**Hand-over after the visit to the limb-fitting clinic**

The clinic needs a powered left forearm and hand for adults who have lost the arm below the elbow and want to live and work two-handed. It is controlled by muscle signals. We expect 200 a year. It is a premium product.

**Fit.** Each wearer's stump is scanned. The first one ends about 320 mm short of where the sound middle fingertip would be. Overall length at most 520 mm, palm at most 90 mm wide without the thumb, 50 mm wrist class. At most 1.3 kg with batteries.

**Use**
- Hold a key, a pen or a bottle, changing between them without help from the other hand.
- 45 N in a three-finger pinch, 70 N in a full grip. Fingers close within 1 s.
- The other hand sets the wrist: all the way round, and bent 30° each way. The turn must hold with 1 kg carried 150 mm off the arm's line.
- The wearer takes the hand off, and changes the batteries, without tools.
- A 12-hour day with 300 grips.

**Loads**
- 16 kg carried on one finger, straight or hooked.
- 90 kg pushed through the knuckles when getting up from a chair, wrist straight or bent.
- 50 N on one open fingertip, 45 N on the thumb.
- Knocks against door frames.

**Given**
- The clinic's skin electrodes, 27 × 18 × 10 mm, over two opposing muscles.
- A 7.4 V supply, and the clinic's medical charger: 8.4 V, 1 A, 5.5 × 2.1 mm plug.
- Rain and splashes (IP44), skin contact, electrical safety to IEC 60601-1.

**Maker.** A small prosthetics firm with machining, printing, rubber and electronics benches. The usual subcontractors do casting, moulding, sheet work, forging, gears, springs and heat treatment.

---

**What the fingers must hold, and what they must move**

The carried load is far above the grip load, so I start there. A bag handle of 16 kg (157 N) lying 25 mm out from a hooked knuckle gives 3.9 Nm. The grip needs only about 1 Nm. If the motor had to hold the bag it would be four times too big, so each drive must lock itself.

The grips call for fingers that move separately and a thumb that swings under power. That makes six motors: four for the fingers and two for the thumb. A 10 mm coreless gearmotor is 40 mm long and the first finger segment is 31 mm, so the finger motors go into the palm, side by side at 19.5 mm pitch.

For the knuckle I compare a worm and wheel with a screw. A module 0.7 wheel of 24 teeth, cut off 3 mm behind its axis, stacks 3 + 12.1 + 4.4 = 19.5 mm with its worm, before any housing. A 4 mm screw with a sliding nut fits a housing 15.5 mm deep, so the screw wins. The motor gives 6.1 mNm at its current limit. Through 20:1 and a 1 mm lead that is 766 N without friction, and about 170 N at 22% overall efficiency. The link acts 5.3 to 7.9 mm from the pivot, so the knuckle gets 0.9 to 1.3 Nm. At 760 rpm the nut covers its 11.4 mm in 0.9 s.

The nut is a long bronze slipper between the floor and roof of its channel. These take the tilting couple, and the screw is only stretched. A crossed link from knuckle to tip bends the middle joint, which saves a motor per finger.

In the hook the link's lever falls to 5.3 mm, so it is pulled with 3.9 Nm / 5.3 mm = 740 N. I make it the weakest piece on purpose. Its waist, 0.8 × 1.5 mm, sees 617 MPa and stretches at about 1,200 N.

For knocks on the finger's back, the link's pin sits in a slot of the segment, held at the near end by a torsion spring. The finger folds shut and the drive feels little. Bent the other way, the open segment rests on the knuckle's nose.

**A thumb that crosses the palm**

The thumb needs 95° of rotation, more than the 90° of the finger's crank, and 60° of flexion. Here worms fit, as the heel of the palm is deep. One motor lies across the heel and one inside the thumb. With 48:1 and 24:1, 6.1 mNm becomes 7.0 Nm without friction and about 1.6 Nm in fact; unloaded, the joints turn at 79°/s. The lead angle of 5.4° locks if friction stays above about 0.09, and the gearhead's drag helps. In grease this is to be tested, and the fingers' screws are much the same. A screw that creeps would drop the bag; it then needs a finer thread with a quicker gearhead, which keeps the speed but loses some pull to friction.

The 45 N at 57 mm give 2.6 Nm. A 2.5 mm brass pin, 4 mm from the axis, keys each wheel. It sees 2.6 Nm / 4 mm / 4.9 mm² = 133 MPa, and should shear near 5 Nm. That puts 595 N on a bearing rated at 640 N, so shear trials must set the pin's size.

**A wrist set by the other hand**

Getting up with the wrist bent 30° is the worst case. The knuckles lie 91 mm ahead of the flexion axis and 10.5 mm to its back, so bent back it is 880 N × (91 × sin 30° + 10.5 × cos 30°) mm = 48 Nm. A friction clutch with two faces at 20 mm radius and 0.15 friction would need 8 kN of clamping. I use a sprung 4 mm pin that drops into one of three notches, 10 mm from the axis, in two hardened cheeks. It takes 4.8 kN, shared between them. An inner arm of the chassis supports the pin beside the second cheek, so that full lands carry the load and not the waists.

Rotation is endless. Twelve balls, sprung with 13 N each on a 15 mm radius, hold 12 × 13 × 0.015 = 2.3 Nm in 15° steps. A lock would add a second button to a one-handed task. But a heavy off-centre load turns the hand: 16 kg on the little finger of a level arm gives 157 N × 35.5 mm = 5.6 Nm. The clinic must be asked whether it needs the lock after all. A cable would limit the turning, so supply and signals cross on a six-band coaxial connector.

To take the hand off, a screwed collar with 1 mm pitch and 4 mm engaged would need four turns. Three lugs and a bayonet ring need 45°. A sprung key beside the collar must be pressed first, and the gripping hand does that.

**Forearm, cells and limb**

Between wrist ring and stump there are about 120 mm free. The two cells, 80 g together, go there and not into the palm, which brings them some 145 mm nearer the elbow. They stand side by side under an oval hatch held by magnets, with a ribbon to pull them out. Electronics take 0.1 A × 12 h = 1.2 Ah. A grip and release takes about 2.4 A × 1.8 s + 5.4 A × 0.5 s = 7 As, or 0.6 Ah for 300. That is 1.8 Ah of the 2.2 Ah.

A rigid inner cup carries the limb through a 2.4 mm silicone liner, and the wings above the elbow hold it on. The electrodes sit in pockets of the cup, on foam, and seal in tight windows of the liner.

**How 200 a year are made**

Every socket differs, so shell, covers and liner mould are sintered in PA12; no tool would be used twice. The shell is 3 mm thick; sleeve and top cover are skins on it, 1.85 mm thick.

Knuckles and first segments are alike on all fingers, 800 of each a year. That pays for wax dies, and A356 investment castings get the scallops without milling. Only bores, channels and slots are machined. The chassis is milled from 7075, as it carries the 48 Nm on thin arms. Cheeks, coupling, worms and screws are 420 stainless, hardened. Links are laser cut from hard-rolled 301, with reamed eyes. Glove and gaiter are compression moulded in soft silicone, the finger pads in nitrile rubber.

I buy gearmotors, F4-9M thrust bearings, polymer bushes, pins, cells, the coaxial pair and the force sensors.

**Leads, assembly, service**

Each motor is screwed home and stops at any angle, so its lead has a loop. The sensor leads cross the finger joints in free loops between silicone grommets, and are laid while the finger is off the hand. Each cell's plug pair follows it out of the hatch.

Each finger is built as a module and screwed into the knuckle block; thumb, block and wrist then go on the chassis, in that order. Board, shells, glove, window and gaiter follow. Of the quick release, only the wrist ring is bonded into the socket; collar, lock ring and plug come off toward the hand, and the catch then lifts out. Reaching a motor begins with lifting the window, peeling the gaiter's cuff and rolling back the glove, which is workshop work.

**Check against the brief**

- Length: met, 469 mm, with the fingertip about 320 mm ahead of the stump. Palm: met, 82 mm. Wrist class: met, with a 50.5 mm ring.
- Mass: met on paper. My budget is 1,050 g; adding up the pieces gives nearer 1,140 g. The stronger wrist, bearings and motors must stay within the 160 g that this leaves.
- Key, pen and bottle without help: changing is met, as the powered thumb swings its 95° in 1.2 s. The hold on each is to be tested.
- Pinch of 45 N: missed. I expect about 34 N. The finger motors need 1.5 times the torque at this speed or more, for 34 N × 1.5 = 51 N, as a slower gear would miss the 1 s; they will be bigger, and their room in the palm is to be checked. They will also draw more current, so a full grip must keep the present limit: four would take 5.4 A × 1.5 = 8 A, and the wrist connector bears 6 A. Full grip: about 80 N estimated, to be tested. Closing: 0.9 s at the motor's free speed on 7.4 V, but missed on cells run down to 6.6 V: 1.01 s before any drag in the grease. The new finger motors must be quicker too, and then tested.
- 16 kg on a finger: met by the arm itself when the pull runs along the straight finger, with 157 N / 4.1 mm² = 38 MPa in the knuckle's two M2 screws; whether the socket then stays on the limb is to be tested. Missed in the hook, where 740 N pass the thrust bearing's static rating of 640 N by 16%. Nothing should break, but the races may dent. The fingers need a thrust bearing rated at 1,000 N or more: 50 N on a part-closed fingertip asks for 640 N × 50 / 39 = 820 N, and the 39 N is an estimate. A wider bearing won't pass the motor's 10 mm thread, so the housing and the motor's nose must grow with it.
- 90 kg: met with the wrist straight, where the three block screws take 880 N × 12 mm / 3.1 mm = 3.4 kN of their 8.4 kN proof load. Missed with it bent 30°: a cheek's rim and the chassis plate come close to yield, and the screws take 7.5 kN, so there is no reserve. If they give way the wearer falls, so cheeks and plate must be thickened, and the screws enlarged, to the usual 1.5 against yield, which adds weight, and then tested. The cheeks' rims swing only about 0.5 mm clear of the chassis, and their faces 0.1 to 0.2 mm clear of its arms, so the thicknesses and the room for them have to be worked out together.
- 50 N on an open fingertip: not shown yet on the stop. 50 N × 58 mm = 2.9 Nm, and the crossed link's pull besides, bear on the knuckle's nose only some 4 mm from the pivot; nose and link are to be worked out. Part-way closed, the bearing passes its rating at an estimated 39 N.
- 45 N on the thumb: met by calculation for the pin and for the thrust bearing (2.6 Nm / 8.4 mm = 310 N of 640). A single wheel tooth would see 310 N / (5 × 0.7 × 0.34 mm²) = 260 MPa, so the bronze's temper must be chosen for that; that the worm locks is to be tested.
- Knocks: to be tested.
- Wrist turn: met; 1.5 Nm asked, 2.3 Nm held. Above about 3 Nm the hand turns. Bend of 30° each way: met, by notches at 30°.
- Hand off without tools: met. Cells: no tool is needed, but they sit on peelable foam tape and have latched plugs, so changing them with one hand is to be tested.
- Day's charge: met by calculation with new cells, 1.8 of 2.2 Ah. Cells that have aged to 80% just miss it, so a pair must be replaced well before then. The stronger finger motors will draw more, so this sum must be redone with them.
- Electrodes, 7.4 V and charger plug: met, with pockets for 27 × 18 × 10 mm, two 3.7 V cells in series and a 5.5 × 2.1 mm jack. The arm is off while it charges.
- IP44, skin contact and IEC 60601-1: to be tested. Cost: not costed.

Other weak spots are mine too. The sensor leads pass unlined openings in the castings and may chafe, so these must be lined or rounded. The gaiter's silicone bond on nylon wants a peel trial. The sleeve's bevelled rim thins to about 0.4 mm in places, and must be blunted, though it carries nothing. How much the socket holds on the limb depends on the wearer.

The model that follows doesn't yet have the stronger wrist, bearings and motors. All three hold up release, and so does the finer thread if a screw creeps in the test.

design.py (build123d, millimetres) builds the pieces and their assembly, and ends with product, the parts list, where each made piece names the folder of its shop programs. Its other words: bodies: what moves as one, the first standing still; joins: how the copies of a body hold; joints: a tree, each at 0 in the pose drawn; stops: copies that meet at the end of a range; loops: pins that close a linkage; couples: gears, screws, belts and cables; followers: pushed along until they touch; springs: their two ends; order: each copy with the way it comes from, and how far; show: about six seconds of the product at work; stands: false if it is held, hung or bolted down; mounted: what a wall, door or bench holds; slings: cloth or cord fast to two bodies; bends: pressed aside as the other moves; carries: the load of its use; yearly: how many are made in a year; spec: the ratings, loads, sizes and flows of such a product; drives: what moves each axis; tools: tool points with their payload; harnesses: wires and cables with their ends, holds and runs, cut to length. Part 1 of 4:

FILE: design.py
"""Myoelectric below-elbow prosthesis, left: a six-motor hand on a lockable wrist, and a sintered forearm socket."""
import math
from bisect import bisect
from functools import cache
from itertools import accumulate

from build123d import *


CUT, KEEP = Mode.SUBTRACT, Mode.INTERSECT
X, Y, Z = Vector(1, 0, 0), Vector(0, 1, 0), Vector(0, 0, 1)


def spot(radius, angle, about=(0, 0)):
    return about[0] + radius * math.cos(math.radians(angle)), about[1] + radius * math.sin(math.radians(angle))


# Arm frame: x toward the elbow, y toward the palm, z toward the thumb; the origin is on the wrist axis at the back of the hand's base.
ARM = Pos(0, 0, 47.8)
PITCH = {2: 0.4, 2.5: 0.45, 3: 0.5, 4: 0.7}
PRESS, RUN, BOND = 0.02, 0.05, 0.3  # interference of a pressed pin, play of a running one, and of a sintered seat that is glued
PIVOT_D, PIN_D, LEAD_IN = 3, 2, 0.3
BUSH_D, BUSH_L = 4.5, 3

# Drive cartridge, the same on all six axes: z points from the motor to the output, z = 0 is the bearing's shoulder.
MOTOR_D, MOTOR_L, MOTOR_THREAD, MOTOR_PITCH = 10, 40, 3.5, 0.5
SHAFT_D, SHAFT_FLAT, SHAFT_L, LEAD_OFFSET = 2, 0.8, 3.2, 2.5
THRUST_D, THRUST_W, THRUST_WASHER, END_PLAY = 9, 4, 1.2, 0.05  # thrust ball bearing F4-9M, 640 N static
MOTOR_FACE, JOURNAL_D, SEAT_D, RETAINER_D = -5.5, 3.98, THRUST_D + RUN, MOTOR_D - MOTOR_PITCH - RUN
SEAT_END, SPINDLE_END, SOCKET_DEPTH = MOTOR_FACE - MOTOR_THREAD, MOTOR_FACE + 0.5, 3
RETAINER_L = -MOTOR_FACE - THRUST_W - END_PLAY  # the motor clamps it on a step of the bore
SEAT_CORE = MOTOR_THREAD + RETAINER_L  # depths from the mouth
SEAT_TAP = SEAT_CORE - 1.5 * MOTOR_PITCH
SCREW_D, SCREW_LEAD, SCREW_L, SCREW_JOURNAL, SCREW_COLLAR = 4, 1, 20.5, 2.5, 5.5
SEAL_D, SEAL_W = 5.7, 1.4
MODULE, TEETH, WHEEL_W, WHEEL_FLAT, BACKLASH = 0.7, 24, 5, 3, 0.015
WHEEL_R, WHEEL_PLAY, WHEEL_ROOM = MODULE * (TEETH + 2) / 2, 0.04, 0.5  # tip radius, backlash cut into the wheel, and room round it
WHEEL_PIN_D, WHEEL_PIN_R, WHEEL_ANGLE = 2.5, 4, 15  # a brass pin keys each wheel and shears at 5 N m, before teeth and bearings give
WORM_D, WORM_L, WORM_NECK = 7.4, 11, 2  # pitch diameter, length between the bearings, run-out
WORM_TIP, WORM_ROOT = WORM_D + 2 * MODULE, WORM_D - 2.5 * MODULE
WORM_PHASES = (150, 240)  # turn of each worm that puts it in mesh
WORM_LEAD, WORM_END = math.pi * MODULE, WORM_L + THRUST_W + BUSH_L
WORM_CENTRES, WHEEL_HELIX = (WORM_D + MODULE * TEETH) / 2, math.degrees(math.atan(MODULE / WORM_D))

# Finger frame: x toward the tip, y toward the palm, the origin on the knuckle pivot.
FINGERS = ("index", "middle", "ring", "little")
KNUCKLE_XY = ((-95, -10), (-95, -11), (-94, -11), (-91, -9.5))
INDEX_Z, FINGER_PITCH, INDEX_FAN, FAN, ARCH = 23, 19.5, 2, 3, 3
FINGER_AT = [Pos(x, y, INDEX_Z - i * FINGER_PITCH) * Rot(0, 180 + INDEX_FAN - i * FAN, 0) * Rot((1.5 - i) * ARCH, 0, 0) for i, (x, y) in enumerate(KNUCKLE_XY)]
KNUCKLE_RANGE, NUT_RANGE = (-4, 86), (-11, 0.42)
SEGMENT_L, TIP_L, TIP_DROP, TIP_BEND = 31, (31.5, 35, 29.5, 26), 5, 20
ANCHOR, TIP_CRANK = (3.2, -3.4), (3, 3)  # the coupling link's pins on knuckle and tip
CRANK, NUT_PIN, SLOT_END = (5.2, 6), (-7.2, 6.3), (10, 4.7)  # the drive link's pins, and where the first goes in a finger that is knocked shut
SCREW_Y, SHOULDER_X = 2, -28
NUT_HEEL, NUT_BACK, NUT_FRONT, NUT_SLOT = -15, -14, -5.2, 4.5
FINGER_DRIVE = Pos(SHOULDER_X, SCREW_Y) * Rot(0, 90, 0) * Rot(0, 0, 90)
CAP_BACK, CAP_FRONT, CAP_TOP, CAP_W, CAP_R = -9, 6.7, -9, 13, 5
TONGUE_W, TONGUE_R, GAP_W, GAP_TOP, GAP_BACK = 10, 4.2, 4, -6.5, -5.2
STOP_FACE = Pos(5.4, -1.3) * Rot(0, 0, 40)  # on the knuckle's nose, with x out of it; the open finger's lugs rest there
TIP_STOP = -8  # the angle at which the tip's strips butt on the segment
HOUSING_TOP, HOUSING_BOTTOM, HOUSING_BACK, BARREL_D, GROOVE_Y = -5.5, 10, -29.5, 13, -3.45
CHANNEL_X, CHANNEL_W, CHANNEL_FLOOR, CHANNEL_ROOF = (-25.6, -3.5), 6.5, -1.25, 8.15
KNUCKLE_SCREWS = [(-21, side * 2.8) for side in (1, -1)]
KNUCKLE_SCREW_Y = -7.6
EAR_R, SEGMENT_INSIDE, BACK_START, BACK_END = 3.6, TONGUE_W + 0.4, 8.6, SEGMENT_L - 3
FORK_WIDTHS = (14.6, 13)  # of the segment, over its two pivots
SLOT_R, SLOT_LOBE, LOBE_W, LOBE_ROOM = 3, (4.9, 6, 3.5), 12, (-9.6, 1)  # the crank's lobes lie inboard under the finger, and close into the knuckle
# Rows are (x, y0, y1, z0, z1, fullness).
SEGMENT_ROWS = ((-5, -8.2, 6.6, -7.1, 7.1, 3.2), (3, -8.2, 6.4, -7.3, 7.3, 3.2), (9, -8.2, 6.2, -7.4, 7.4, 3.1), (16, -7.6, 6.2, -6.5, 6.5, 2.8), (24, -7.1, 6.4, -6.6, 6.6, 2.6),
                (28, -6.7, 6.4, -6.5, 6.5, 2.7), (35, -6.4, 6.4, -6.3, 6.3, 3))
SCALLOP_ROWS = ((8, -3, 5, 8.5, 11, 2), (12, -4.8, 5.6, 7.2, 10, 2), (16, -6.8, 6.6, 6.2, 9.6, 2), (19.5, -7.6, 7.4, 5.8, 9.4, 2), (24.6, -7.6, 7.4, 5.8, 9.4, 2))
SCALLOP_TILT, FLUTES, FLUTE_PITCH, FLUTE_FLOOR = 25, 3, 2.3, 6.6
HOLLOW_ROWS = ((-3, 2.45, -6.4), (10.5, 2.45, -6.4), (14, 4.2, -6.1), (29, 4.2, -5))  # x, half width, ceiling
GUARD_ROWS = ((7.4, 3.9, -6.1), (10.5, 3.3, -5.8), (14.4, 2.3, -4.9))  # x, half width, top
LINK_T, LINK_R, FUSE_T, FUSE_R, FUSE_WAIST, SPACER_L = 1.5, 2.1, 1.5, 1.75, 0.8, 1.5
SPRING_WIRE, SPRING_R, SPRING_COILS, SPRING_PITCH = 0.8, 2.05, 3, 0.82
SPRING_FOOT, SPRING_ARM = (22, -5.45), 13.5  # where one leg bears on the segment, and the length of the one that presses the slot pin
STRIP_T, STRIP_Z, TIP_SLOT = 0.8, 1.25, 3.4  # the two strips flank the link in the tip's slot
TIP_TONGUE_W = TIP_SLOT + 2 * BUSH_L - 0.2  # the bushes stand proud of it, and take the side thrust
LEAD_D, LEAD_CLIP, LEAD_CLIP_L = 1.9, (18, -0.2, -3.15), 3  # the seat of the sensor lead's grommet, and the segment's clip, which squeezes it
GROMMET, GROMMET_L, PAD_GROMMET, GROOVE_GROMMET = (1.3, 2.1), 4, (-15.3, -LEAD_D / 2), (-14, (HOUSING_TOP + GROOVE_Y) / 2)  # two more lie under the pad and in the knuckle
LEAD_FLOOR = -4.2  # of the tip's chamber, in which the lead's slack lies
PAD_L, SENSOR_X, SENSOR_D, SENSOR_T = 17, -8, 7.6, 0.4
PAD_ROWS = ((-PAD_L, -3.6, 3.6, -5.6, 5.6, 2.5), (-12, -4.8, 4.8, -6.1, 6.1, 2.5), (-6, -4.8, 4.8, -6.1, 6.1, 2.5), (0.5, -4.8, 4.8, -6.1, 6.1, 2.5))

# Palm
PALM_ROWS = ((-82, -21.5, 7, -43.5, 33, 3.4), (-71, -23.5, 8.5, -43.5, 36.5, 3.4), (-55, -25.5, 15, -41.5, 38.5, 3.3), (-39, -26, 20.5, -39.5, 37.5, 3.1),
             (-23, -26, 24, -36.5, 36, 2.8), (-15, -26, 25.5, -34, 35, 2.4), (-11, -26, 26, -31, 32.5, 2.1), (-7, -26, 26, -26.8, 26.8, 2), (-2, -26, 26, -26, 26, 2),
             (4, -26, 26, -26, 26, 2))
GLOVE_T, GLOVE_BEAD, SHELL_T, SHELL_SPLIT, SHELL_END = 1.2, 1, 1.4, 1, -22
BOW_R, BOW_Z, GLOVE_RIM, BLOCK_BACK = 200, 10, -78.7, -69.6  # the knuckle line is an arc
# The knuckle ridge swells behind each finger, and sinks to a round web between them: z, front, rear, back of the hand, palm side, fullness.
BLOCK_ROWS = ((-43.4, -77, -66, -13, -2, 2.2), (-42, -81.5, -64, -17, 2, 2.3), (-39, -83.7, -65, -20.2, 5, 2.5), (-34, -84.6, -66, -21.8, 7, 2.6), (-29, -86.5, -63, -21.2, 8, 2.3),
              (-25, -87.5, -57, -19.8, 8, 2), (-21, -88.5, -63, -21.6, 9, 2.3), (-15.5, -87.8, -69, -23, 9, 2.6), (-10, -90, -64, -21.8, 9, 2.3), (-6, -90.5, -58, -20.2, 9, 2),
              (-2, -90.5, -64, -21.6, 9, 2.3), (3.5, -88.8, -70, -22.9, 9, 2.6), (9, -90.5, -64, -21.5, 9, 2.3), (13, -90.5, -58, -19.8, 9, 2), (17, -90.5, -64, -20.8, 9, 2.3),
              (22, -89.4, -70, -21.5, 8, 2.6), (27, -89, -68, -19.8, 6, 2.4), (30.5, -86, -66, -16.8, 3, 2.2), (32.8, -82, -66, -13.5, -0.5, 2.1), (34, -77.5, -68, -10.5, -4, 2))
WINDOW_AT, WINDOW_L, WINDOW_W, WINDOW_T, WINDOW_FAN, WINDOW_SEAT = (-47, -0.5), 51, 18.5, 2, 3, -25
DISPLAY, WINDOW_BED_T, BEZEL_GRIP = (38, 13, 1.2), 2.1, 0.3  # the glove's bezel is stretched round the window
FLAP_X, FLAP_LAP, FLAP_T = -26.5, 1.5, 0.8  # the glove's flap under the window's rear end: front edge, lap on the bezel, thickness
FLAP_RIDGE, FLAP_BEAD = 1.2, 2  # widths of the back shell's ridge under it, and of its bead ahead of that ridge
PLATE_Y, DECK_Y, RIB_Y = (SHELL_SPLIT, 4), (-2, 0.5), -6  # chassis: front plate, deck under the motors, ribs
RIBS = (((-53, 12.9), (-30, 12.6)), ((-53, -4.5), (-30, -3.5)), ((-53, -22), (-26, -19.9)))
STANDOFFS, STANDOFF_L, RIB_TAP = (RIBS[0][0], *RIBS[2]), 10, 7.3
BLOCK_SCREWS = ((-72.7, 13), (-72.2, -5.3), (-69.9, -23.7))
SHELL_SCREWS, HEEL_SCREW, SHELL_SCREW_Y = ((-62, 12.9), (-61, -22.7)), (-30, -3.5), 6
BOARD_X, BOARD_Z, BOARD_T = (-58, -22), (-25, 23.5), 1
BOARD_Y, TIE_HOLE = RIB_Y - STANDOFF_L, (-33.2, DECK_Y[1], 25.6)

# Thumb. Its root frame has x along the rotation axis and y outward; its own frame has x toward the tip and y toward the nail.
THUMB_AXIS, THUMB_TILT, THUMB_PIVOT, THUMB_RISE = (18.3, 19), 70, (-39.3, 12.4), 40
THUMB_TURN_RANGE, THUMB_FLEX_RANGE = (0, 95), (-15, 45)
ROOT = Pos(0, *THUMB_AXIS) * Rot(THUMB_TILT, 0, 0)
THUMB = ROOT * Pos(*THUMB_PIVOT) * Rot(0, 180, 0) * Rot(0, 0, THUMB_RISE)
FORK_X, FORK_W, FORK_R = (-40.5, -27), 9.2, 4.2
TURN_X, FORK_SLOT = FORK_X[0] - WHEEL_W / 2, THUMB_PIVOT[1] - WHEEL_R - WHEEL_ROOM
LUG_R, LUG_X = 4.5, (FORK_X[0] - WHEEL_W - 0.1 - BUSH_L, FORK_X[1] + 0.1)
TURN_DRIVE = Pos(TURN_X, THUMB_AXIS[0] - WORM_CENTRES, THUMB_AXIS[1] - WORM_L / 2) * Rot(0, 0, -90)
FLEX_DRIVE = THUMB * Pos(WORM_L / 2, WORM_CENTRES) * Rot(0, -90, 0)
FRAME_GAP = FORK_W + 0.2
FRAME_W, NOSE_X, THUMB_SCREW, THUMB_SCREW_Z = FRAME_GAP + 2 * BUSH_L, 7, (12, 4.9), 8.2
THUMB_ROWS = ((NOSE_X, -0.4, 20.4, -11, 11, 2.6), (13, -0.3, 20.1, -10.8, 10.8, 2.6), (25, -0.3, 18.9, -10.5, 10.5, 2.6), (39, -0.3, 18.5, -10.4, 10.4, 2.6),
              (52, 0.3, 18.9, -10.2, 10.2, 2.6), (58, 0.7, 16.7, -9.2, 9.2, 2.5), (69.5, 3.4, 13.6, -6.6, 6.6, 2.4))
THUMB_SEAM = ((71, 18.1), (64.7, 12.6), (61, 10.5), (57, 10.6), (47, 14.8), (37, 16.3), (29.4, 15.4), (25.8, 12.1), (24, 5.5), (20.5, -2.9))
THUMB_PAD_T = 1.5
GAITER_T, GAITER_LEVELS, GAITER_STEP = 1.2, 61, 6  # the wall thins to 0.7 in the deepest folds; glove and gaiter are of 20 Shore A, which stretches sixfold
# Rings in the root frame: x and y in front, x and y behind, z of the middle, half width, lean, fullness.
THUMB_MOUTH = (-55.2, 1.2, -12.8, 1.2, 5.2, 16.7, 36, 3.2)  # in glove and shells
GAITER_RINGS = ((-55, -6, -12, -6, 10, 19, 38, 3.2), (-58, 1.5, -10.2, 1.5, 4.5, 19.5, 36, 3.2), (-55.5, 5.5, -12, 7, 2.4, 17.9, 31, 3.1), (-52, 10, -16, 15, 1.2, 15.1, 22, 2.9),
                (-49.5, 15, -20.5, 23.2, 0.7, 12.6, 9, 2.7), (-49.4, 18.5, -26.8, 28.7, 0, 11.8, 0, 2.6), (-52.2, 21.9, -32.6, 34.3, 0, 11.6, 0, 2.6), (-56, 25.1, -42.5, 41.2, 0, 11.3, 0, 2.6))
# Its folds wind round it: degrees from the front over the back of the hand, per cent of the way from foot to cuff, height, half width
GAITER_FOLDS = (((0, 70, 2.4, 3.6), (60, 75, 3, 3.4), (100, 74, 3, 3.2), (140, 70, 2.6, 3.3), (180, 68, 2.4, 3.8), (270, 74, 2.8, 3.6), (360, 70, 2.4, 3.6)),
                ((45, 48, 0.5, 2), (72, 55, 2.6, 2.6), (95, 60, 3, 2.7), (125, 61, 2.6, 2.6), (160, 65, 1.2, 2.6)),
                ((90, 42, 0.6, 2), (112, 46, 2, 2.3), (135, 49, 2.4, 2.8), (180, 50, 2.3, 4.2), (270, 59, 2.5, 3.6), (335, 66, 1, 3)),
                ((105, 26, 0.5, 1.5), (125, 34, 1.6, 1.7), (150, 38, 1.8, 2.2), (185, 38, 1.2, 3), (270, 43, 2.6, 4.2), (360, 49, 2.8, 3.4), (400, 51, 2.8, 2.6), (430, 43, 2, 2.2), (465, 35, 0.6, 1.6)),
                ((0, 28, 1.8, 3.2), (50, 27, 1.6, 1.7), (90, 24, 1.3, 1.5), (140, 21, 1.3, 1.6), (180, 25, 1.6, 2.6), (270, 25, 2.4, 4.2), (360, 28, 1.8, 3.2)))
CUFF_EDGE = ((-53.3, 20.5), (-53, 25), (-50.1, 31.5), (-42.2, 35), (-30, 35.2))
CUFF_SEAT = ((15.8, -3), (16.8, 6), (14.5, 13), (10.6, 19), (10, 23))  # in the thumb's frame: the line of the bead inside the gaiter's cuff
CUFF_GROOVE, CUFF_BEAD = (1.8, 0.6), (1.5, 1)  # width, and depth under the thumb's skin; the bead is stretched into the groove

# Wrist
FLEX_X, FLEX_PIN_D, FLEX_STEP, FLEX_RANGE = -11, 4, 30, (-34, 34)
CHEEK_Z, CHEEK_T, CHEEK_SCREW_Y = 8.5, 5, 5.8
ARM_Z, ARM_ROOT, ARM_TOP, WEB_TOP = CHEEK_Z + CHEEK_T + 0.1, -20, 13, 8.5
ARM_T = (5, 6)  # the chassis arms on the thumb's side and the little finger's
INNER_Z, INNER_T, INNER_STEP = 0.2 - CHEEK_Z, 3.5, 3  # an inner arm bears the lock pin's land beside the second cheek, and spares its waist
ARM_FRONT, ARM_KNEE, BRIDGE_BACK = -34, FLEX_X - 7, -26.7
LOCK_R, LOCK_ANGLE, LOCK_D, LOCK_WAIST, LOCK_TRAVEL, BUTTON_Z = 10, 110, 4, 2.5, 3, -31
LOCK_AT = spot(LOCK_R, LOCK_ANGLE, (FLEX_X, 0))
BASE_D, BASE_FACE, BASE_RIM, BASE_BACK, HARD_COAT = 52, -3.5, -5.1, 4.5, 0.03
CUFF_D = BASE_D - 2 * (GLOVE_T + GLOVE_BEAD)
WRIST_BUSH, WRIST_FLANGE = (18, 20, 6), (26, 1)  # two flanged polymer bushes, good for 80 MPa; 16 kg on the fingers loads them with 18
THRUST_X, SPIGOT_THREAD, SPIGOT_END, NUT_FLATS = (4.75, 18.25), 16, 24, 24  # THRUST_X: the faces of their flanges
COUPLING_D, COUPLING_X, LUG_D, LUG_W, LUG_T, LUGS = 36, (5, 18), 43, 10, 4, 3
LUG_ROOT, SLOT_CHAMFER = 1.1, 0.8  # the cutter's fillets beside the lugs, and the room for them
LUG_LEAD_IN = 0.5  # the lock ring rides up it and draws the lugs home
COUPLING_NECK = COUPLING_D - 0.8  # between the lugs; only the ground spigot behind them fits
DETENTS, DETENT_R, DETENT_D, BALL_D, DETENT_FLOOR = 24, 15, 2.2, 3, -2.6
BALLS = [spot(DETENT_R, side + k * 360 / DETENTS) for side in (0, 180) for k in (-2, -1, 0, 1, 2, 6)]  # 13 N each: they hold 2.3 N m, and over 3 with friction
BALL_X = COUPLING_X[0] - math.sqrt(BALL_D ** 2 - DETENT_D ** 2) / 2
DETENT_SPRING, LOCK_SPRING = (1.9, 2.9), (5.3, 6.5)  # bore, outside
DETENT_SPRING_L, LOCK_SPRING_L = BALL_X - math.sqrt(BALL_D ** 2 - DETENT_SPRING[0] ** 2) / 2 - DETENT_FLOOR, -ARM_Z - ARM_T[1] - BUTTON_Z - 1.5
COLLAR_X, COLLAR_D, COLLAR_RIBS, COLLAR_TURN = (1.4, 19.8), 55, 24, 45
LOCK_RING_D, NOSE_D, GROOVE_X, GROOVE_D, ORING_X = 48, 44, 12.2, 40, 16.3
SET_SCREW, DOG, SET_SCREW_SPREAD = (4, 5), (2.5, 1.25), 15  # ISO 4028 M4 x 5: one on each side of each lug
GROOVE_MOUTH = (42.6, 4.4)  # diameter and width of the room for their threads
STOP_R, STOP_ANGLE, GLUE_KEY_X = 20, 28, 31
RING_D, RING_X, RING_FLOOR, RING_SPIGOT_D = 50.5, (20, 24.5, 38), (26.5, 30.5), 44  # a lamination ring of the 50 mm class
COAX_D, COAX_PIN_D, COAX_X = 12, 6, (8, 33.5)
PLUG_D, PLUG_FLANGE, PLUG_FACE, PLUG_SCREWS = 16, 28, RING_FLOOR[0] - 2, ((0, 11), (0, -11))
CATCH = Plane((21.3, 0, 0), X, Y)  # the collar's catch, on the palm side; its z is the radius
CATCH_D, CATCH_TRAVEL, CATCH_Z, CATCH_FLOOR = 5.2, 2.3, (20, LOCK_RING_D / 2, 25.4, 30.3), 15.5  # CATCH_Z: foot, shoulder, and the key's underside and top
KEY_X, KEY_L, KEY_BED = (-1.4, 3), 12, CATCH_Z[2] - CATCH_TRAVEL - 0.1
CATCH_SPRING, CATCH_SPRING_L = (2.3, 3), 6.8

# Socket, in a frame that is rolled toward the back of the hand.
SOCKET = Rot(14, 0, 0)
SOCKET_ROWS = ((RING_X[1], -25.5, 25.5, -25.5, 25.5, 2), (50, -27, 27, -28.5, 26.5, 2), (90, -29.5, 29.5, -33, 28, 2), (130, -32, 32, -36.5, 30, 2), (170, -35, 35, -40, 31, 2),
               (200, -37, 37, -43.5, 31.5, 2), (215, -38, 38, -46, 34, 2), (230, -39, 39, -47, 38.5, 2), (248, -40, 40, -43, 42, 2), (266, -40, 40, -33, 43, 2),
               (308, -39.5, 39.5, -27, 43, 2))
SOCKET_T, COVER_T, COVER_GAP, LINER_T, ELBOW_DOME, SEAL_BEAD = 3, 2, 0.15, 2.4, 28, 2
SLEEVE_EDGE = ((68, 33.5), (75.5, 28.5), (84.5, 24), (98, 18.4), (116, 10.3), (136, 0), (157, -12.7), (175, -25), (186, -34), (192, -47))
COVER_EDGE = ((96, 35.5), (103, 30.6), (112.5, 24.4), (127.5, 15.2), (147.5, 4.2), (163.5, -2.5), (178.5, -4.2), (190.5, 0.3), (198, 11), (202.3, 23.3), (204.5, 39))
ELBOW = Rot(7, 0, 0)
SHELL_MOUTH = ((282, 0), (275, 22), (261.5, 23.3), (246.5, 19), (232, 13.7), (220.5, 6.5), (218, 0))
SHELL_WING = ((247, -55), (252, -22), (255.3, -13), (261.5, -1.3), (271.5, 8.9), (279.5, 16), (280, 23), (273, 31.2), (261.5, 35.5), (252, 39.5), (246, 50))
LINER_MOUTH = ((300, 0), (298, 15), (291, 25), (281, 25.5), (271, 21), (258, 16), (243, 12.5), (231, 8.5), (226, 5), (224, 0))
LINER_WINDOW = ((249, -55), (256, -20), (261, -9), (268, 1), (277, 6.5), (290, 5), (315, 3))  # frees the point of the elbow
CUP_X, CUP_R, CUP_Z, CUP_ANGLE, CUP_T = 178, 18, -1, 20, 2  # the end of the limb, and the wall of the inner socket round it
WING_AT = [Location(Plane((269.5, side * 35.6, 20), X, (0, side * math.cos(math.radians(26)), math.sin(math.radians(26))))) for side in (-1, 1)]
WING_NUT_Z, WING_SPIGOT, WING_BARREL, WING_HEAD = (-4.8, -3.8, -1.5), 5.6, 8, 14  # WING_NUT_Z: both faces of the head, and the shoulder
WING_PAD = (18, 2)  # silicone over each nut, flush with a swelling of the liner
ELECTRODE, ELECTRODE_LEG = (27, 18, 10), (3, 4, 2)
ELECTRODE_PAD, LINER_GRIP = (22, 14, 3), 0.3
ON_CUP = [Pos(CUP_X, 0, CUP_Z) * Rot(turn, 0, 0) * Rot(0, -CUP_ANGLE, 0) * Pos(14, 0, CUP_R) for turn in (100, -100, 180)]  # two electrodes and the vibration motor
PANEL, PANEL_L, PANEL_W, PANEL_R = Rot(-7, 0, 0) * Pos(141.5, 0, 28.5) * Rot(0, -1.5, 0), 54, 25, 8
BUTTON_X, JACK_X, PANEL_SEAT, PANEL_BACK = -14.5, 5, 2, -1
HATCH, HATCH_SIZE, BORDER_SIZE = Rot(156, 0, 0) * Pos(95, 0), (47, 19.3), (55, 24)
SILL, GASKET_W, GASKET_T, GASKET_SQUEEZE = HATCH * Pos(0, 0, 27.2) * Rot(0, -5.5, 0), 2.5, 2, 0.3
CELL, FOAM_T, CELL_FLOOR, RIBBON_W, RIBBON_T = (57, 10, 33), 1, -8, 12, 0.15
MAGNET_D, MAGNET_T = 8, 4  # two pairs hold the hatch on its gasket with 34 N
HATCH_MAGNETS = [HATCH * Pos(-39.5, 0, 25.5), HATCH * Pos(39.5, 0, 32.9)]
# The top cover slides back under the shell's wall with its hook, and is then screwed down through the empty cell well
COVER_SCREW, COVER_SLIDE, COVER_BOSS_D, COVER_SEAT_T = Pos(110.5, 0, 25) * Rot(-12, 0, 0), 1.6, 6.4, 2.2
HOOK_X, HOOK_W, HOOK_Z, HOOK_PLAY = (178, 181), 12, (25.5, 28), 0.2  # HOOK_Z: the underside of its toe, and the face that holds
INSERT = (2.5, 3.5, 4)  # thread, outside, length
SHELF_X, SHELF_Z, POWER_BOARD = 142.5, -12, (28, 42, 1.6)
POWER_HOLES = ((-10, -17), (10, 17))
CLIP_D, CLIP_Z = 4, CELL_FLOOR - 3.6
POCKET_FLOOR = ELECTRODE[2] / 2 + ELECTRODE_PAD[2] * (1 - GASKET_SQUEEZE)


# ---------------------------------------------------------------- Sketches and features that many pieces share
def plan(y):
    """The sketch plane (x, z) at height y; it is extruded toward the back of the hand."""
    return Plane.XZ.offset(-y)


def outline(corners, plane=Plane.XY):
    """A face of lines and tangent arcs, anticlockwise: (x, y) is a sharp corner, (x, y, r) an arc about that centre, hollow if r < 0."""
    corners = [(*c, 0)[:3] for c in corners]
    runs, edges = [], []
    for (x0, y0, r0), (x1, y1, r1) in zip(corners, corners[1:] + corners[:1]):
        side = math.degrees(math.atan2(y1 - y0, x1 - x0) - math.acos((r0 - r1) / math.hypot(x1 - x0, y1 - y0)))
        runs.append((side, spot(r0, side, (x0, y0)), spot(r1, side, (x1, y1))))
    for (x, y, r), (before, _, arrive), (after, leave, end) in zip(corners, runs[-1:] + runs, runs):
        if r:
            turn = (after - before) % 360 if r > 0 else -((before - after) % 360)
            edges.append(Edge.make_three_point_arc(arrive, spot(r, before + turn / 2, (x, y)), leave))
        edges.append(Edge.make_line(leave, end))
    return plane * Face(Wire(edges))


def trim(curve, corners, plane=Plane.XY):
    """A face bounded by a spline, and closed by straight lines through the corners."""
    back = Wire.make_polygon([curve[-1], *corners, curve[0]], close=False)
    return plane * Face(Wire([Edge.make_spline([Vector(p) for p in curve]), *back.edges()]))


def pad(x0, x1, y0, y1, r=0, plane=Plane.XY):
    """A rectangle with corners of radius r."""
    return outline([(x0 + r, y0 + r, r), (x1 - r, y0 + r, r), (x1 - r, y1 - r, r), (x0 + r, y1 - r, r)], plane)


def turned(profile, mode=Mode.ADD, at=Plane.XY):
    """Revolves (diameter, z) points about the z axis of a plane."""
    half = at * outline([(d / 2, z) for d, z in profile], Plane.XZ)
    return revolve(half, Axis(at.origin, at.z_dir), mode=mode)


def rod(at, along, d, length, mode=Mode.ADD):
    return extrude(Face(Wire.make_circle(d / 2, Plane(at, z_dir=along))), length, mode=mode)


def drill(at, along, d, depth):
    return rod(at, along, d, depth, CUT)


def lead_in(at, along, d):
    turned([(0, 0), (d + 2 * LEAD_IN, 0), (d - LEAD_IN, 1.5 * LEAD_IN), (0, 1.5 * LEAD_IN)], CUT, Plane(at, z_dir=along))


def cross_hole(at, d, width):
    """A hole along z through a piece of that width, with a lead-in on each side."""
    drill((*at, -width), Z, d, 2 * width)
    for side in (1, -1):
        lead_in((*at, side * width / 2), Z * -side, d)


def tap(at, along, size, depth):
    """A blind thread, with the core hole three pitches deeper."""
    drill(at, along, size, depth)
    drill(at, along, size - PITCH[size], depth + 3 * PITCH[size])


def countersink(at, along, size, depth):
    """Clearance hole and seat for an ISO 10642 screw whose head lies level with `at`."""
    head, clear = 2.24 * size, size + 0.4
    turned([(0, -6), (head + 0.1, -6), (head + 0.1, -0.05), (clear, (head - clear) / 2), (clear, depth), (0, depth)], CUT, Plane(at, z_dir=along))


def ring(a, b, n, plane):
    """A closed outline with half axes a and b. n: 2 an ellipse, 3 full, 6 nearly square."""
    turns = [k * math.pi / 400 for k in range(401)]
    fine = [Vector(a * abs(math.sin(t)) ** (2 / n) * (0 < k < 400), -b * math.copysign(abs(math.cos(t)) ** (2 / n), math.cos(t))) for k, t in enumerate(turns)]
    run = [0, *accumulate((q - p).length for p, q in zip(fine, fine[1:]))]
    spots = [(bisect(run, s := run[-1] * k / 12) - 1, s) for k in range(1, 12)]
    points = [fine[0], *(fine[i] + (fine[i + 1] - fine[i]) * ((s - run[i]) / (run[i + 1] - run[i])) for i, s in spots), fine[-1]]
    way = X * (run[-1] / 12)
    return plane * Wire([Edge.make_spline([p * side for p in points], [way * side, way * -side], parameters=list(range(13)), scale=False) for side in (1, -1)])


def dome(row, depth):
    """Rows that close an end over that depth."""
    x, y0, y1, z0, z1, n = row
    y, z = (y0 + y1) / 2, (z0 + z1) / 2
    return [(x + depth * (1 - math.sqrt(1 - f * f)), y + (y0 - y) * f, y + (y1 - y) * f, z + (z0 - z) * f, z + (z1 - z) * f, n) for f in (0.15, 0.3, 0.45, 0.6, 0.75, 0.87, 0.96, 1)]


def even(rows, count):
    """Rows at even steps, on curves that pass through the given ones and never overshoot them."""
    steps = [math.hypot(b[0] - a[0], max(abs(v - u) for u, v in zip(a[1:5], b[1:5]))) for a, b in zip(rows, rows[1:])]
    rates = [[(v - u) / h for u, v in zip(a, b)] for a, b, h in zip(rows, rows[1:], steps)]
    slopes = [rates[0], *([2 * p * q / (p + q) if p * q > 0 else 0 for p, q in zip(a, b)] for a, b in zip(rates, rates[1:])), rates[-1]]
    out = []
    for i in range(count):
        s, k = i * sum(steps) / (count - 1), 0
        while k < len(steps) - 1 and s > steps[k]:
            s, k = s - steps[k], k + 1
        t, h = s / steps[k], steps[k]
        out.append([(1 + 2 * t) * (1 - t) ** 2 * a + t * (1 - t) ** 2 * h * p + t * t * (3 - 2 * t) * b + t * t * (t - 1) * h * q
                    for a, b, p, q in zip(rows[k], rows[k + 1], slopes[k], slopes[k + 1])])
    return out


@cache
def skin(rows, wall=0.0, start=0, end=0, count=20):
    """A smooth solid along x through rows (x, y0, y1, z0, z1, n), less a wall all round. start, end: depth of a dome there."""
    def slope(k, i):
        a, b = rows[max(k - 1, 0)], rows[min(k + 1, len(rows) - 1)]
        return (b[i] - a[i]) / (b[0] - a[0])
    laid = [(r[0], *(r[i] + wall * math.hypot(1, slope(k, i)) * (1 if i % 2 else -1) for i in range(1, 5)), r[5]) for k, r in enumerate(rows)]
    if start:
        laid = dome((laid[0][0] + wall, *laid[0][1:]), start - wall) + laid[1:]
    if end:
        laid = laid[:-1] + dome((laid[-1][0] - wall, *laid[-1][1:]), wall - end)[::-1]
    return Solid.make_loft([ring((y1 - y0) / 2, (z1 - z0) / 2, n, Plane((x, (y0 + y1) / 2, (z0 + z1) / 2), Y, X)) for x, y0, y1, z0, z1, n in even(laid, count)])


# ---------------------------------------------------------------- Drive cartridge
def drive_seat(at, beyond):
    """The bore for motor, retainer and bearing; `beyond` is its profile past the bearing's shoulder."""
    seat, core = SEAT_D, MOTOR_D - MOTOR_PITCH
    turned([(0, SEAT_END), (MOTOR_D, SEAT_END), (MOTOR_D, SEAT_END + SEAT_TAP), (core, SEAT_END + SEAT_TAP), (core, SEAT_END + SEAT_CORE), (seat, SEAT_END + SEAT_CORE), *beyond], CUT, Plane(at))


def worm_seat(at):
    """The far bush sits in a through hole, by which the worm is also pushed out."""
    floor, seat = WORM_L + THRUST_W, BUSH_D - PRESS
    drive_seat(at, [(SEAT_D, floor), (seat, floor), (seat, WORM_END), (0, WORM_END)])
    lead_in((at * Pos(0, 0, WORM_END)).position, -Plane(at).z_dir, seat)


def shaft_section(play=0.0, plane=Plane.XY):
    """The gearhead's flatted shaft."""
    r, flat = SHAFT_D / 2 + play, SHAFT_FLAT + play
    half = math.sqrt(r * r - flat * flat)
    return plane * Face(Wire([Edge.make_three_point_arc((flat, half), (-r, 0), (flat, -half)), Edge.make_line((flat, -half), (flat, half))]))


def shaft_socket():
    drill((0, 0, SPINDLE_END), Z, 2 * SHAFT_FLAT, SOCKET_DEPTH + 1)
    extrude(shaft_section(0.02, Plane.XY.offset(SPINDLE_END)), SOCKET_DEPTH, mode=CUT)


def make_lead_screw():
    end, collar = SPINDLE_END, -THRUST_W
    with BuildPart() as screw:
        turned([(0, end), (SCREW_COLLAR, end), (SCREW_COLLAR, collar), (JOURNAL_D, collar), (JOURNAL_D, SEAL_W), (SCREW_D, SEAL_W + 0.3), (SCREW_D, SCREW_L - 0.6), (SCREW_D - 1.2, SCREW_L), (0, SCREW_L)])
        shaft_socket()
    return screw.part


def worm_gap(d):
    return WORM_LEAD / 2 + BACKLASH + (d - WORM_D) * math.tan(math.radians(20))


def worm_blank(stock=0.0):
    """stock: left on the journals' radius for grinding."""
    neck, journal, stub, step, far = WORM_ROOT - 0.05, JOURNAL_D + 2 * stock, PIVOT_D + 2 * stock, WORM_L + THRUST_W - 0.5, WORM_END - 0.3
    return [(0, SPINDLE_END), (journal - 0.3, SPINDLE_END), (journal, SPINDLE_END + 0.15), (journal, 0), (neck, 0), (neck, WORM_NECK), (WORM_TIP, WORM_NECK), (WORM_TIP, WORM_L - WORM_NECK),
            (neck, WORM_L - WORM_NECK), (neck, WORM_L), (journal, WORM_L), (journal, step - 0.5), (stub, step), (stub, far - 0.4), (stub - 0.3, far), (0, far)]


def make_worm():
    with BuildPart() as worm:
        turned(worm_blank())
        flank = outline([(d / 2, side * worm_gap(d) / 2) for d, side in ((WORM_ROOT, -1), (WORM_TIP + 0.2, -1), (WORM_TIP + 0.2, 1), (WORM_ROOT, 1))], Plane.XZ)
        groove = Solid.sweep(flank, Edge.make_helix(WORM_LEAD, WORM_LEAD, WORM_D / 2), is_frenet=True)
        for k in range(-2, 2):
            add(Pos(0, 0, WORM_L / 2 + k * WORM_LEAD) * Rot(0, 0, 90) * groove, mode=CUT)
        shaft_socket()
    return worm.part


def tooth_gap(z):
    """An involute gap in the wheel's plane at z, turned along the helix."""
    pitch_r, involute = MODULE * TEETH / 2, lambda angle: math.tan(angle) - angle
    base, root, twist = pitch_r * math.cos(math.radians(20)), pitch_r - 1.25 * MODULE, z * math.tan(math.radians(WHEEL_HELIX)) / pitch_r

    def flank(r, side):
        half = (WORM_LEAD / 2 + WHEEL_PLAY) / 2 / pitch_r - involute(math.radians(20)) + involute(math.acos(min(base / r, 1)))
        return Vector(*spot(r, math.degrees(twist + side * half)), z)
    left, right = ([flank(base + (WHEEL_R + 0.1 - base) * (k / 5) ** 1.5, side) for k in range(6)] for side in (1, -1))
    floor = Wire.make_polygon([left[0], flank(root, 1), flank(root, -1), right[0]], close=False)
    return Wire([Edge.make_spline(right), Edge.make_line(right[-1], left[-1]), Edge.make_spline(left[::-1]), *floor.edges()])


def wheel_blank():
    with BuildPart() as blank:
        Cylinder(WHEEL_R, WHEEL_W)
        Hole((PIVOT_D + 0.02) / 2)
    return blank.part


def make_worm_wheel():
    """A segment, hobbed at the worm's lead angle and run in on it; its flat lets the two wheels lie close."""
    blank, gap = wheel_blank(), Solid.make_loft([tooth_gap(k * (WHEEL_W + 0.1) / 2) for k in (-1, 0, 1)])
    with BuildPart() as wheel:
        add(Rot(0, 0, 180) * blank)
        for k in range(-7, 8):
            add(Rot(0, 0, k * 360 / TEETH) * gap, mode=CUT)
        extrude(pad(-WHEEL_R - 1, -WHEEL_FLAT, -WHEEL_R, WHEEL_R), WHEEL_W, both=True, mode=CUT)
        with Locations((WHEEL_PIN_R, 0)):
            Hole((WHEEL_PIN_D - PRESS) / 2)
    return wheel.part


def make_tube(bore, outside, length):
    with BuildPart() as tube:
        turned([(bore, 0), (outside, 0), (outside, length), (bore, length)])
    return tube.part


def make_bearing_retainer():
    """The screw's collar runs in it, and bears on its lip when the finger opens."""
    lip, bore = SPINDLE_END - MOTOR_FACE - END_PLAY, SCREW_COLLAR + RUN
    with BuildPart() as retainer:
        turned([(3, 0), (RETAINER_D, 0), (RETAINER_D, RETAINER_L), (bore, RETAINER_L), (bore, lip), (3, lip)])
    return retainer.part


def make_worm_bush():
    """The worm's near journal runs in it, and the near thrust bearing rests on it."""
    return make_tube(JOURNAL_D + RUN, RETAINER_D, RETAINER_L)


# ---------------------------------------------------------------- Fingers
def link_gap():
    """Between the pivot's cheeks; it goes on round and under the nut's floor for the sensor's lead."""
    return outline([(-11, GAP_TOP), (20, GAP_TOP), (20, 5), (GAP_BACK, 5), (GAP_BACK - 2, GROOVE_Y + 2, -2), (-11, GROOVE_Y)])


def lead_groove():
    """The way of the sensor's lead over the housing."""
    return outline([(HOUSING_BACK - 2, 0, 1), (-10.5, 0, 1)], plan(GROOVE_Y))


def lead_exit():
    """Behind the screws the groove widens, so that the lead can turn out of it."""
    return outline([(HOUSING_BACK - 0.5, 0, 2), (KNUCKLE_SCREWS[0][0] - 3.4, 0, 2)], plan(GROOVE_Y))


def nut_channel(stock=0.0):
    """Open to one side, where the block closes it. Floor and roof take the couple of the link's pull, so that the screw is only stretched."""
    (back, front), r = CHANNEL_X, 1.05
    low, high = CHANNEL_FLOOR + r, CHANNEL_ROOF - r
    corners = [(back + r, low, r - stock), (front - r, low, r - stock), (front - r, high, r - stock), (NUT_HEEL + NUT_RANGE[0], high, r - stock), (back + stock, NUT_SLOT + 0.5)]
    return outline(corners, Plane.XY.offset(stock - CHANNEL_W / 2))


def make_knuckle(machined=True):
    """The polished cap, with the housing of the finger's drive behind it."""
    room_x, room_y = LOBE_ROOM
    with BuildPart() as knuckle:
        extrude(pad(CAP_BACK, CAP_FRONT, CAP_TOP, room_y), CAP_W / 2, both=True)
        fillet([e for e in knuckle.edges() if e.center().X > CAP_BACK + 1 and e.center().Y < 0], CAP_R)
        for side in (1, -1):  # room for the segment's ears
            ears = outline([(CAP_BACK - 1, -1.5), (-EAR_R - 0.4, -1.5), (-2.2, -3.8), (5, -5), (10, -9.4), (10, 6), (CAP_BACK - 1, 6)], Plane.XY.offset(side * TONGUE_W / 2))
            extrude(ears, side * 3, mode=CUT)
        extrude(STOP_FACE * pad(0, 8, -4, 9), CAP_W, both=True, mode=CUT)
        housing = [(HOUSING_BACK, HOUSING_TOP), (0, HOUSING_TOP), (0, room_y), (room_x + 3.4, room_y + 3.4, -3.4), (room_x - 0.8, HOUSING_BOTTOM - 0.8, 0.8), (HOUSING_BACK, HOUSING_BOTTOM)]
        extrude(outline(housing), TONGUE_W / 2, both=True)
        rod((0, 0, -TONGUE_W / 2), Z, 2 * TONGUE_R, TONGUE_W)
        rod((SHOULDER_X + 1, SCREW_Y), -X, BARREL_D, 1 - SEAT_END)
        extrude(link_gap(), GAP_W / 2, both=True, mode=CUT)
        extrude(nut_channel(0 if machined else 0.5), CAP_W, mode=CUT)
        if machined:
            extrude([lead_groove(), lead_exit()], 3, mode=CUT)
            drive_seat(FINGER_DRIVE, [(SEAT_D, 0), (SEAL_D, 0), (SEAL_D, SEAL_W), (SCREW_D + 0.2, SEAL_W), (SCREW_D + 0.2, 4), (0, 4)])
            cross_hole((0, 0), BUSH_D - PRESS, TONGUE_W)
            drill((*ANCHOR, -CAP_W), Z, PIN_D - PRESS, 2 * CAP_W)
            for x, z in KNUCKLE_SCREWS:
                drill((x, HOUSING_TOP, z), Y, 2, CHANNEL_FLOOR - HOUSING_TOP + 0.8)
                drill((x, HOUSING_TOP, z), Y, 2 - PITCH[2], CHANNEL_FLOOR - HOUSING_TOP + 1.6)
    return knuckle.part


def knuckle_room():
    """Between the segment's rear ears, and on under its back for the guard. Its slanted floor rests on the knuckle's nose when the finger is fully open."""
    half, stop = SEGMENT_INSIDE / 2, Rot(0, 0, -KNUCKLE_RANGE[0]) * STOP_FACE
    low, high = (tuple((stop * Pos(0, y)).position)[:2] for y in (3, -1.5))
    with BuildPart() as room:
        extrude(pad(-12, BACK_START, -half, half, 2.5, plan(20)), 32)
        extrude(outline([(-12, -12), (10, -12), (10, high[1]), high, low, (0, TONGUE_R), (-12, TONGUE_R)]), CAP_W, both=True, mode=KEEP)
        rod((0, 0, -half), Z, 2 * TONGUE_R + 0.8, SEGMENT_INSIDE)
        loft([pad(top, high[1], -w, w, 1.6, Plane.YZ.offset(x)) for x, w, top in ((7, 4.7, -6.8), (15, 2.6, -5.8))])
    return room.part


def segment_channel():
    """The room for link, spring and lead, open toward the palm."""
    x, y, z = LEAD_CLIP
    clip = Plane.YZ.offset(x)
    with BuildPart() as channel:
        loft([outline([(top + 1.2, 1.2, 1.2), (top + 1.2, -1.2, 1.2), (0, 2 - half, 2), (20, -half), (20, half), (0, half - 2, 2)], Plane.YZ.offset(at)) for at, half, top in HOLLOW_ROWS], ruled=True)
        extrude(pad(-8, y + 2, -7, z + LEAD_D / 2 + 1.1, 0, clip) - outline([(y + k, z, LEAD_D / 3) for k in (0, 4)], clip), LEAD_CLIP_L / 2, both=True, mode=CUT)
    return channel.part

def tip_room():
    """Between the segment's front ears."""
    r = TONGUE_R + 0.6
    side = outline([(SEGMENT_L, 0, r), (BACK_END, -3.9), (BACK_END, -10), (SEGMENT_L + 6, -10), (SEGMENT_L + 6, 20), (SEGMENT_L - 7, 20), (SEGMENT_L - 7, 2)], Plane.XY.offset(-TIP_TONGUE_W / 2 - 0.25))
    return Solid.extrude(side, Z * (TIP_TONGUE_W + 0.5))


def overload_slot():
    """The drive pin lies at its near end, held there by the return spring; a blow on the finger's back folds the finger along it."""
    return outline([(*at, PIVOT_D / 2 + RUN) for at in (CRANK, SLOT_END)])


def segment_outside():
    side = [(0, 0, EAR_R), (3.6, -9, -4.9), (BACK_START + 0.6, -9), (BACK_END + 0.1, -9), (BACK_END + 0.1, -4.4), (SEGMENT_L, 0, 3.2), (19, 11, -7.8), (*SLOT_END, SLOT_R), SLOT_LOBE,
            (-0.45, 5.45, -1.8)]
    scallop = Rot(SCALLOP_TILT, 0, 0) * skin(SCALLOP_ROWS, end=4)
    with BuildPart() as segment:
        add(skin(SEGMENT_ROWS))
        extrude(pad(0, 22, 2, 12), LOBE_W / 2, both=True)
        extrude(outline(side), 10, both=True, mode=KEEP)
        add([scallop, scallop.mirror(Plane.XY)], mode=CUT)  # they waist it
        for hand in (1, -1):  # slanted flutes rib its root
            for x in (3.4 + k * FLUTE_PITCH for k in range(FLUTES)):
                extrude(outline([(x - 0.6, 2.6, 0.55), (x + 1.5, -1.9, 0.55)], Plane.XY.offset(hand * FLUTE_FLOOR)), hand * 2, mode=CUT)
    return segment.part


def make_first_segment(machined=True):
    outside, rooms = segment_outside(), (knuckle_room(), segment_channel(), tip_room())
    with BuildPart() as segment:
        add(outside)
        for room in rooms:
            add(room, mode=CUT)
        if machined:
            for x, width in zip((0, SEGMENT_L), FORK_WIDTHS):
                cross_hole((x, 0), PIVOT_D - PRESS, width)
            extrude(overload_slot(), 10, both=True, mode=CUT)
            drill(Vector(LEAD_CLIP) + X * LEAD_CLIP_L, -X, LEAD_D, 2 * LEAD_CLIP_L)
    return segment.part


def tip_end(length):
    """The end of a tip segment, where its pad lies on the plane y = 0."""
    return Pos(length, TIP_DROP) * Rot(0, 0, TIP_BEND)


def tip_chamber(length):
    """The slot for link and strips, and ahead of it the room for the slack of the sensor's lead"""
    front = length - PAD_L + 1.7
    side = [(-8, -9), (2.1, -9), (2.1, LEAD_FLOOR), (front, LEAD_FLOOR), (front, 2.5), (7, 3.5, -1), (6, 9), (-8, 9)]
    return Solid.extrude(outline(side, Plane.XY.offset(-TIP_SLOT / 2)), Z * TIP_SLOT)


def tip_groove(length):
    """Under the pad, for the lead's grommet and the sensor's solder joints"""
    (x0, y0, _), (x1, y1, _) = ((tip_end(length) * Pos(x, -LEAD_D)).position for x in (-PAD_L - 0.3, SENSOR_X - SENSOR_D / 2 + 0.5))
    return Solid.extrude(outline([(x0, y0), (x1, y1), (x1, 12), (x0, 12)], Plane.XY.offset(-LEAD_D / 2)), Z * LEAD_D)


def make_fingertip(length, machined=True):
    rows = ((-2, -6, 6, -6, 6, 2.8), (5, -6.3, 6.3, -6.2, 6.2, 2.8), (length - PAD_L, -6, 4.4, -5.5, 5.5, 2.5), (length - 10, -4, 6.4, -5.8, 5.8, 2.5), (length, -1.4, 9.4, -5.8, 5.8, 2.5))
    with BuildPart() as tip:
        add(skin(rows, end=5, count=28))
        extrude(outline([(-8, -9), (-1.5, -9), (-0.5, -4.9), (2.4, -4.5), (4.7, -2), (6.6, 8), (-8, 8)]), 10, both=True, mode=CUT)
        extrude(outline([(0, 0, TONGUE_R), (-0.5, -4.9), (2.4, -4.7), (7.5, -3), (7.5, 4.6), (*TIP_CRANK, 2.5)]), TIP_TONGUE_W / 2, both=True)
        extrude(tip_end(length) * pad(-PAD_L - 0.1, 5, 0, 12), 10, both=True, mode=CUT)  # seat of the pad
        add(tip_chamber(length), mode=CUT)
        add(tip_groove(length), mode=CUT)
        if machined:
            cross_hole((0, 0), BUSH_D - PRESS, TIP_TONGUE_W)
            cross_hole(TIP_CRANK, PIN_D - PRESS, TIP_TONGUE_W)
    return tip.part


def make_index_tip():
    return make_fingertip(TIP_L[0])


def make_middle_tip():
    return make_fingertip(TIP_L[1])


def make_ring_tip():
    return make_fingertip(TIP_L[2])


def make_little_tip():
    return make_fingertip(TIP_L[3])


def make_finger_pad():
    with BuildPart() as rubber:
        add(Pos(0, 0.3) * skin(PAD_ROWS, end=5.5))
        extrude(pad(-PAD_L - 1, 2, -8, 0), 8, both=True, mode=CUT)
        drill((SENSOR_X, 0), Y, SENSOR_D + 0.2, SENSOR_T)
    return rubber.part


def make_tip_strip():
    """One of the two bright prongs over the middle joint. The pivot and the link's pin pass through it, and its heel stops the tip from being bent back."""
    heel = [tuple((Rot(0, 0, -TIP_STOP) * Pos(BACK_END - SEGMENT_L, y)).position)[:2] for y in (-2.8, -6.2)]
    with BuildPart() as strip:
        extrude(outline([*heel, (2, -6.2), (2, LEAD_FLOOR + 0.1), (5, LEAD_FLOOR + 0.1), (*TIP_CRANK, 2.2), (0, 0, 2.8)]), STRIP_T / 2, both=True)
        Hole((PIVOT_D + 2 * RUN) / 2)
        with Locations(TIP_CRANK):
            Hole((PIN_D - PRESS) / 2)
    return strip.part


def make_coupling_link():
    far = (SEGMENT_L + TIP_CRANK[0], TIP_CRANK[1])
    with BuildPart() as link:
        extrude(outline([(*ANCHOR, LINK_R), (8, 4.9, 10), (29.5, -6, -7.85), (far[0] - 2.2, 1.85), (*far, LINK_R), (29, -5.3, 10), (7.5, 5.5, -7.85), (ANCHOR[0] + 2.2, -2.35)]), LINK_T / 2, both=True)
        with Locations(ANCHOR, far):
            Hole((PIN_D + RUN) / 2)
    return link.part


def make_drive_link():
    """Hard-rolled stainless. 16 kg in the hooked finger pull it with 740 N; its waist stretches at 1200 N, before segment, pins and screw break."""
    length = math.dist(NUT_PIN, CRANK)
    with BuildPart() as link:
        extrude(outline([(0, 0, FUSE_R), (length / 2, -6 - FUSE_WAIST / 2, -6), (length, 0, LINK_R + 0.5), (length / 2, 6 + FUSE_WAIST / 2, -6)]), FUSE_T / 2, both=True)
        Hole((PIN_D + RUN) / 2)
        with Locations((length, 0)):
            Hole((PIVOT_D - PRESS) / 2)
    return link.part


def make_lead_grommet():
    """A short length of silicone sleeve on the sensor's lead, by which knuckle, segment and tip grip it."""
    return make_tube(*GROMMET, GROMMET_L)


def make_link_guard():
    """The black hood that closes the gap between knuckle and segment."""
    with BuildPart() as guard:
        extrude(outline([(*ANCHOR, LINK_R), (ANCHOR[0], -6.1), (8, -6.1), (10, -5.7), (10, -3.2), (ANCHOR[0] + 2.1, -2.7)]), GAP_W / 2 - 0.2, both=True)
        loft([outline([(y + 1.7, -w), (y + 1.7, w), (y + 0.9, w - 0.2), (y, w - 1.5), (y, 1.5 - w), (y + 0.9, 0.2 - w)], Plane.YZ.offset(x)) for x, w, y in GUARD_ROWS], ruled=True)
        extrude(outline([(-1, -7), (ANCHOR[0] + 2.2, -7), (ANCHOR[0] + 2.2, -5.35), (10, -5.1), (16, -3.6), (16, 0), (-1, 0)]), LINK_T / 2 + 0.1, both=True, mode=CUT)
        drill((*ANCHOR, -3), Z, PIN_D + 0.2, 6)
    return guard.part


def make_drive_nut():
    """A slipper: its toe rides on the channel's floor and its heel under the roof."""
    low, high = CHANNEL_FLOOR + RUN / 2, CHANNEL_ROOF - RUN / 2
    with BuildPart() as nut:
        extrude(outline([(NUT_BACK + 0.8, low + 0.8, 0.8), (NUT_FRONT - 0.3, low + 0.3, 0.3), (NUT_FRONT - 1.5, high - 1.5, 1.5), (NUT_HEEL + 0.3, high - 0.3, 0.3), (NUT_BACK - 3.2, NUT_SLOT + 0.5, -3.2)]),
                CHANNEL_W / 2 - RUN, both=True)
        extrude(pad(NUT_HEEL - 1, NUT_FRONT + 1, NUT_SLOT, high + 1), FUSE_T / 2 + 0.1, both=True, mode=CUT)
        drill((NUT_HEEL, SCREW_Y), X, SCREW_D, NUT_FRONT - NUT_HEEL)
        cross_hole(NUT_PIN, PIN_D - PRESS, CHANNEL_W - 2 * RUN)
    return nut.part


def spring_legs():
    """Length and heading of the return spring's two legs, along the wire: from the slot pin's spacer, and to the segment's back."""
    x, y = SPRING_FOOT[0], SPRING_FOOT[1] + SPRING_WIRE / 2
    foot = math.sqrt(x * x + y * y - SPRING_R ** 2)
    arm = math.atan2(CRANK[1], CRANK[0]) - math.asin(((BUSH_D + SPRING_WIRE) / 2 - SPRING_R) / math.hypot(*CRANK))
    return (SPRING_ARM, 180 + math.degrees(arm)), (foot, math.degrees(math.atan2(y, x) - math.atan2(SPRING_R, foot)))


def make_return_spring():
    """It rides with the segment and keeps the slot pin home, so the motor also opens the finger; only a knock bends it."""
    (back, arrive), (front, leave) = spring_legs()
    half = (SPRING_COILS + (arrive - leave) / 360) * SPRING_PITCH / 2
    with BuildPart() as spring:
        rod((0, 0, -half - SPRING_WIRE / 2 - 0.01), Z, 2 * SPRING_R + SPRING_WIRE + 0.02, 2 * half + SPRING_WIRE + 0.02)
        drill((0, 0, -3), Z, 2 * SPRING_R - SPRING_WIRE - 0.02, 6)
        rod((*spot(SPRING_R, arrive + 90), -half), spot(-1, arrive), SPRING_WIRE, back)
        rod((*spot(SPRING_R, leave + 90), half), spot(1, leave), SPRING_WIRE, front)
    return spring.part


# ---------------------------------------------------------------- Palm
def palm(wall=0.0):
    return skin(PALM_ROWS, wall, count=28)


def behind(x):
    """All that lies on the wrist's side of the knuckle line through x."""
    return Solid.make_cylinder(BOW_R, 100, Plane((x + BOW_R, -50, BOW_Z), X, Y))


def cap_rooms():
    """The ridge closes round each cap; toward the palm the room widens and deepens, for the die and for the closed segment."""
    half, top, r = CAP_W / 2 - CAP_R, CAP_TOP + CAP_R, CAP_R + 0.3
    arch = outline([(top, half, r), (top, -half, r), (20, -8.9), (20, 8.9)], Plane.YZ.offset(LOBE_ROOM[0]))
    room = Solid.extrude(arch, X * 14.3) - Solid.extrude(pad(CAP_TOP - 1, LOBE_ROOM[1], -CAP_W, CAP_W, 0, Plane.YZ.offset(CAP_BACK - 0.3)), -X)
    return [at * room for at in FINGER_AT]


def knuckle_ridge():
    """The knuckle block as cast, with stock on its foot."""
    lobes = Location(Plane((0, 0, 0), Z, Y)) * skin(BLOCK_ROWS, count=48)
    with BuildPart() as block:
        add(palm(GLOVE_T))
        add(behind(GLOVE_RIM), mode=KEEP)
        add(behind(BLOCK_BACK), mode=CUT)
        extrude(pad(-100, -50, -60, 60, 0, plan(WINDOW_SEAT + 2.4)), 5, mode=CUT)
        add(lobes - behind(GLOVE_RIM))
        extrude(pad(-100, -50, -60, 60, 0, plan(SHELL_SPLIT + 0.6)), -20, mode=CUT)
        add(cap_rooms(), mode=CUT)
    return block.part


def finger_bed(at):
    """Floor of the slot for a finger's housing."""
    return at * pad(-33, -4, -TONGUE_W / 2 - 0.1, TONGUE_W / 2 + 0.1, 0, plan(HOUSING_TOP))


def make_knuckle_block():
    casting = knuckle_ridge()
    with BuildPart() as block:
        add(casting)
        extrude(pad(-100, -50, -60, 60, 0, plan(SHELL_SPLIT)), -20, mode=CUT)
        for at in FINGER_AT:
            extrude(finger_bed(at), -40, mode=CUT)
            for x, z in KNUCKLE_SCREWS:
                seat = (at * Pos(x, KNUCKLE_SCREW_Y, z)).position
                drill(seat, Plane(at).y_dir, 2.2, 3)
                drill(seat, -Plane(at).y_dir, 4.2, 6)
        for x, z in BLOCK_SCREWS:
            tap((x, SHELL_SPLIT, z), -Y, 2.5, 6)
    return block.part


def arm_outline(plane):
    return outline([(ARM_FRONT, DECK_Y[0]), (ARM_KNEE, DECK_Y[0]), (FLEX_X, 0, 5), (*LOCK_AT, ARM_TOP - LOCK_AT[1]), (LUG_X[1], ARM_TOP), (LUG_X[1], WEB_TOP), (ARM_FRONT, WEB_TOP)], plane)
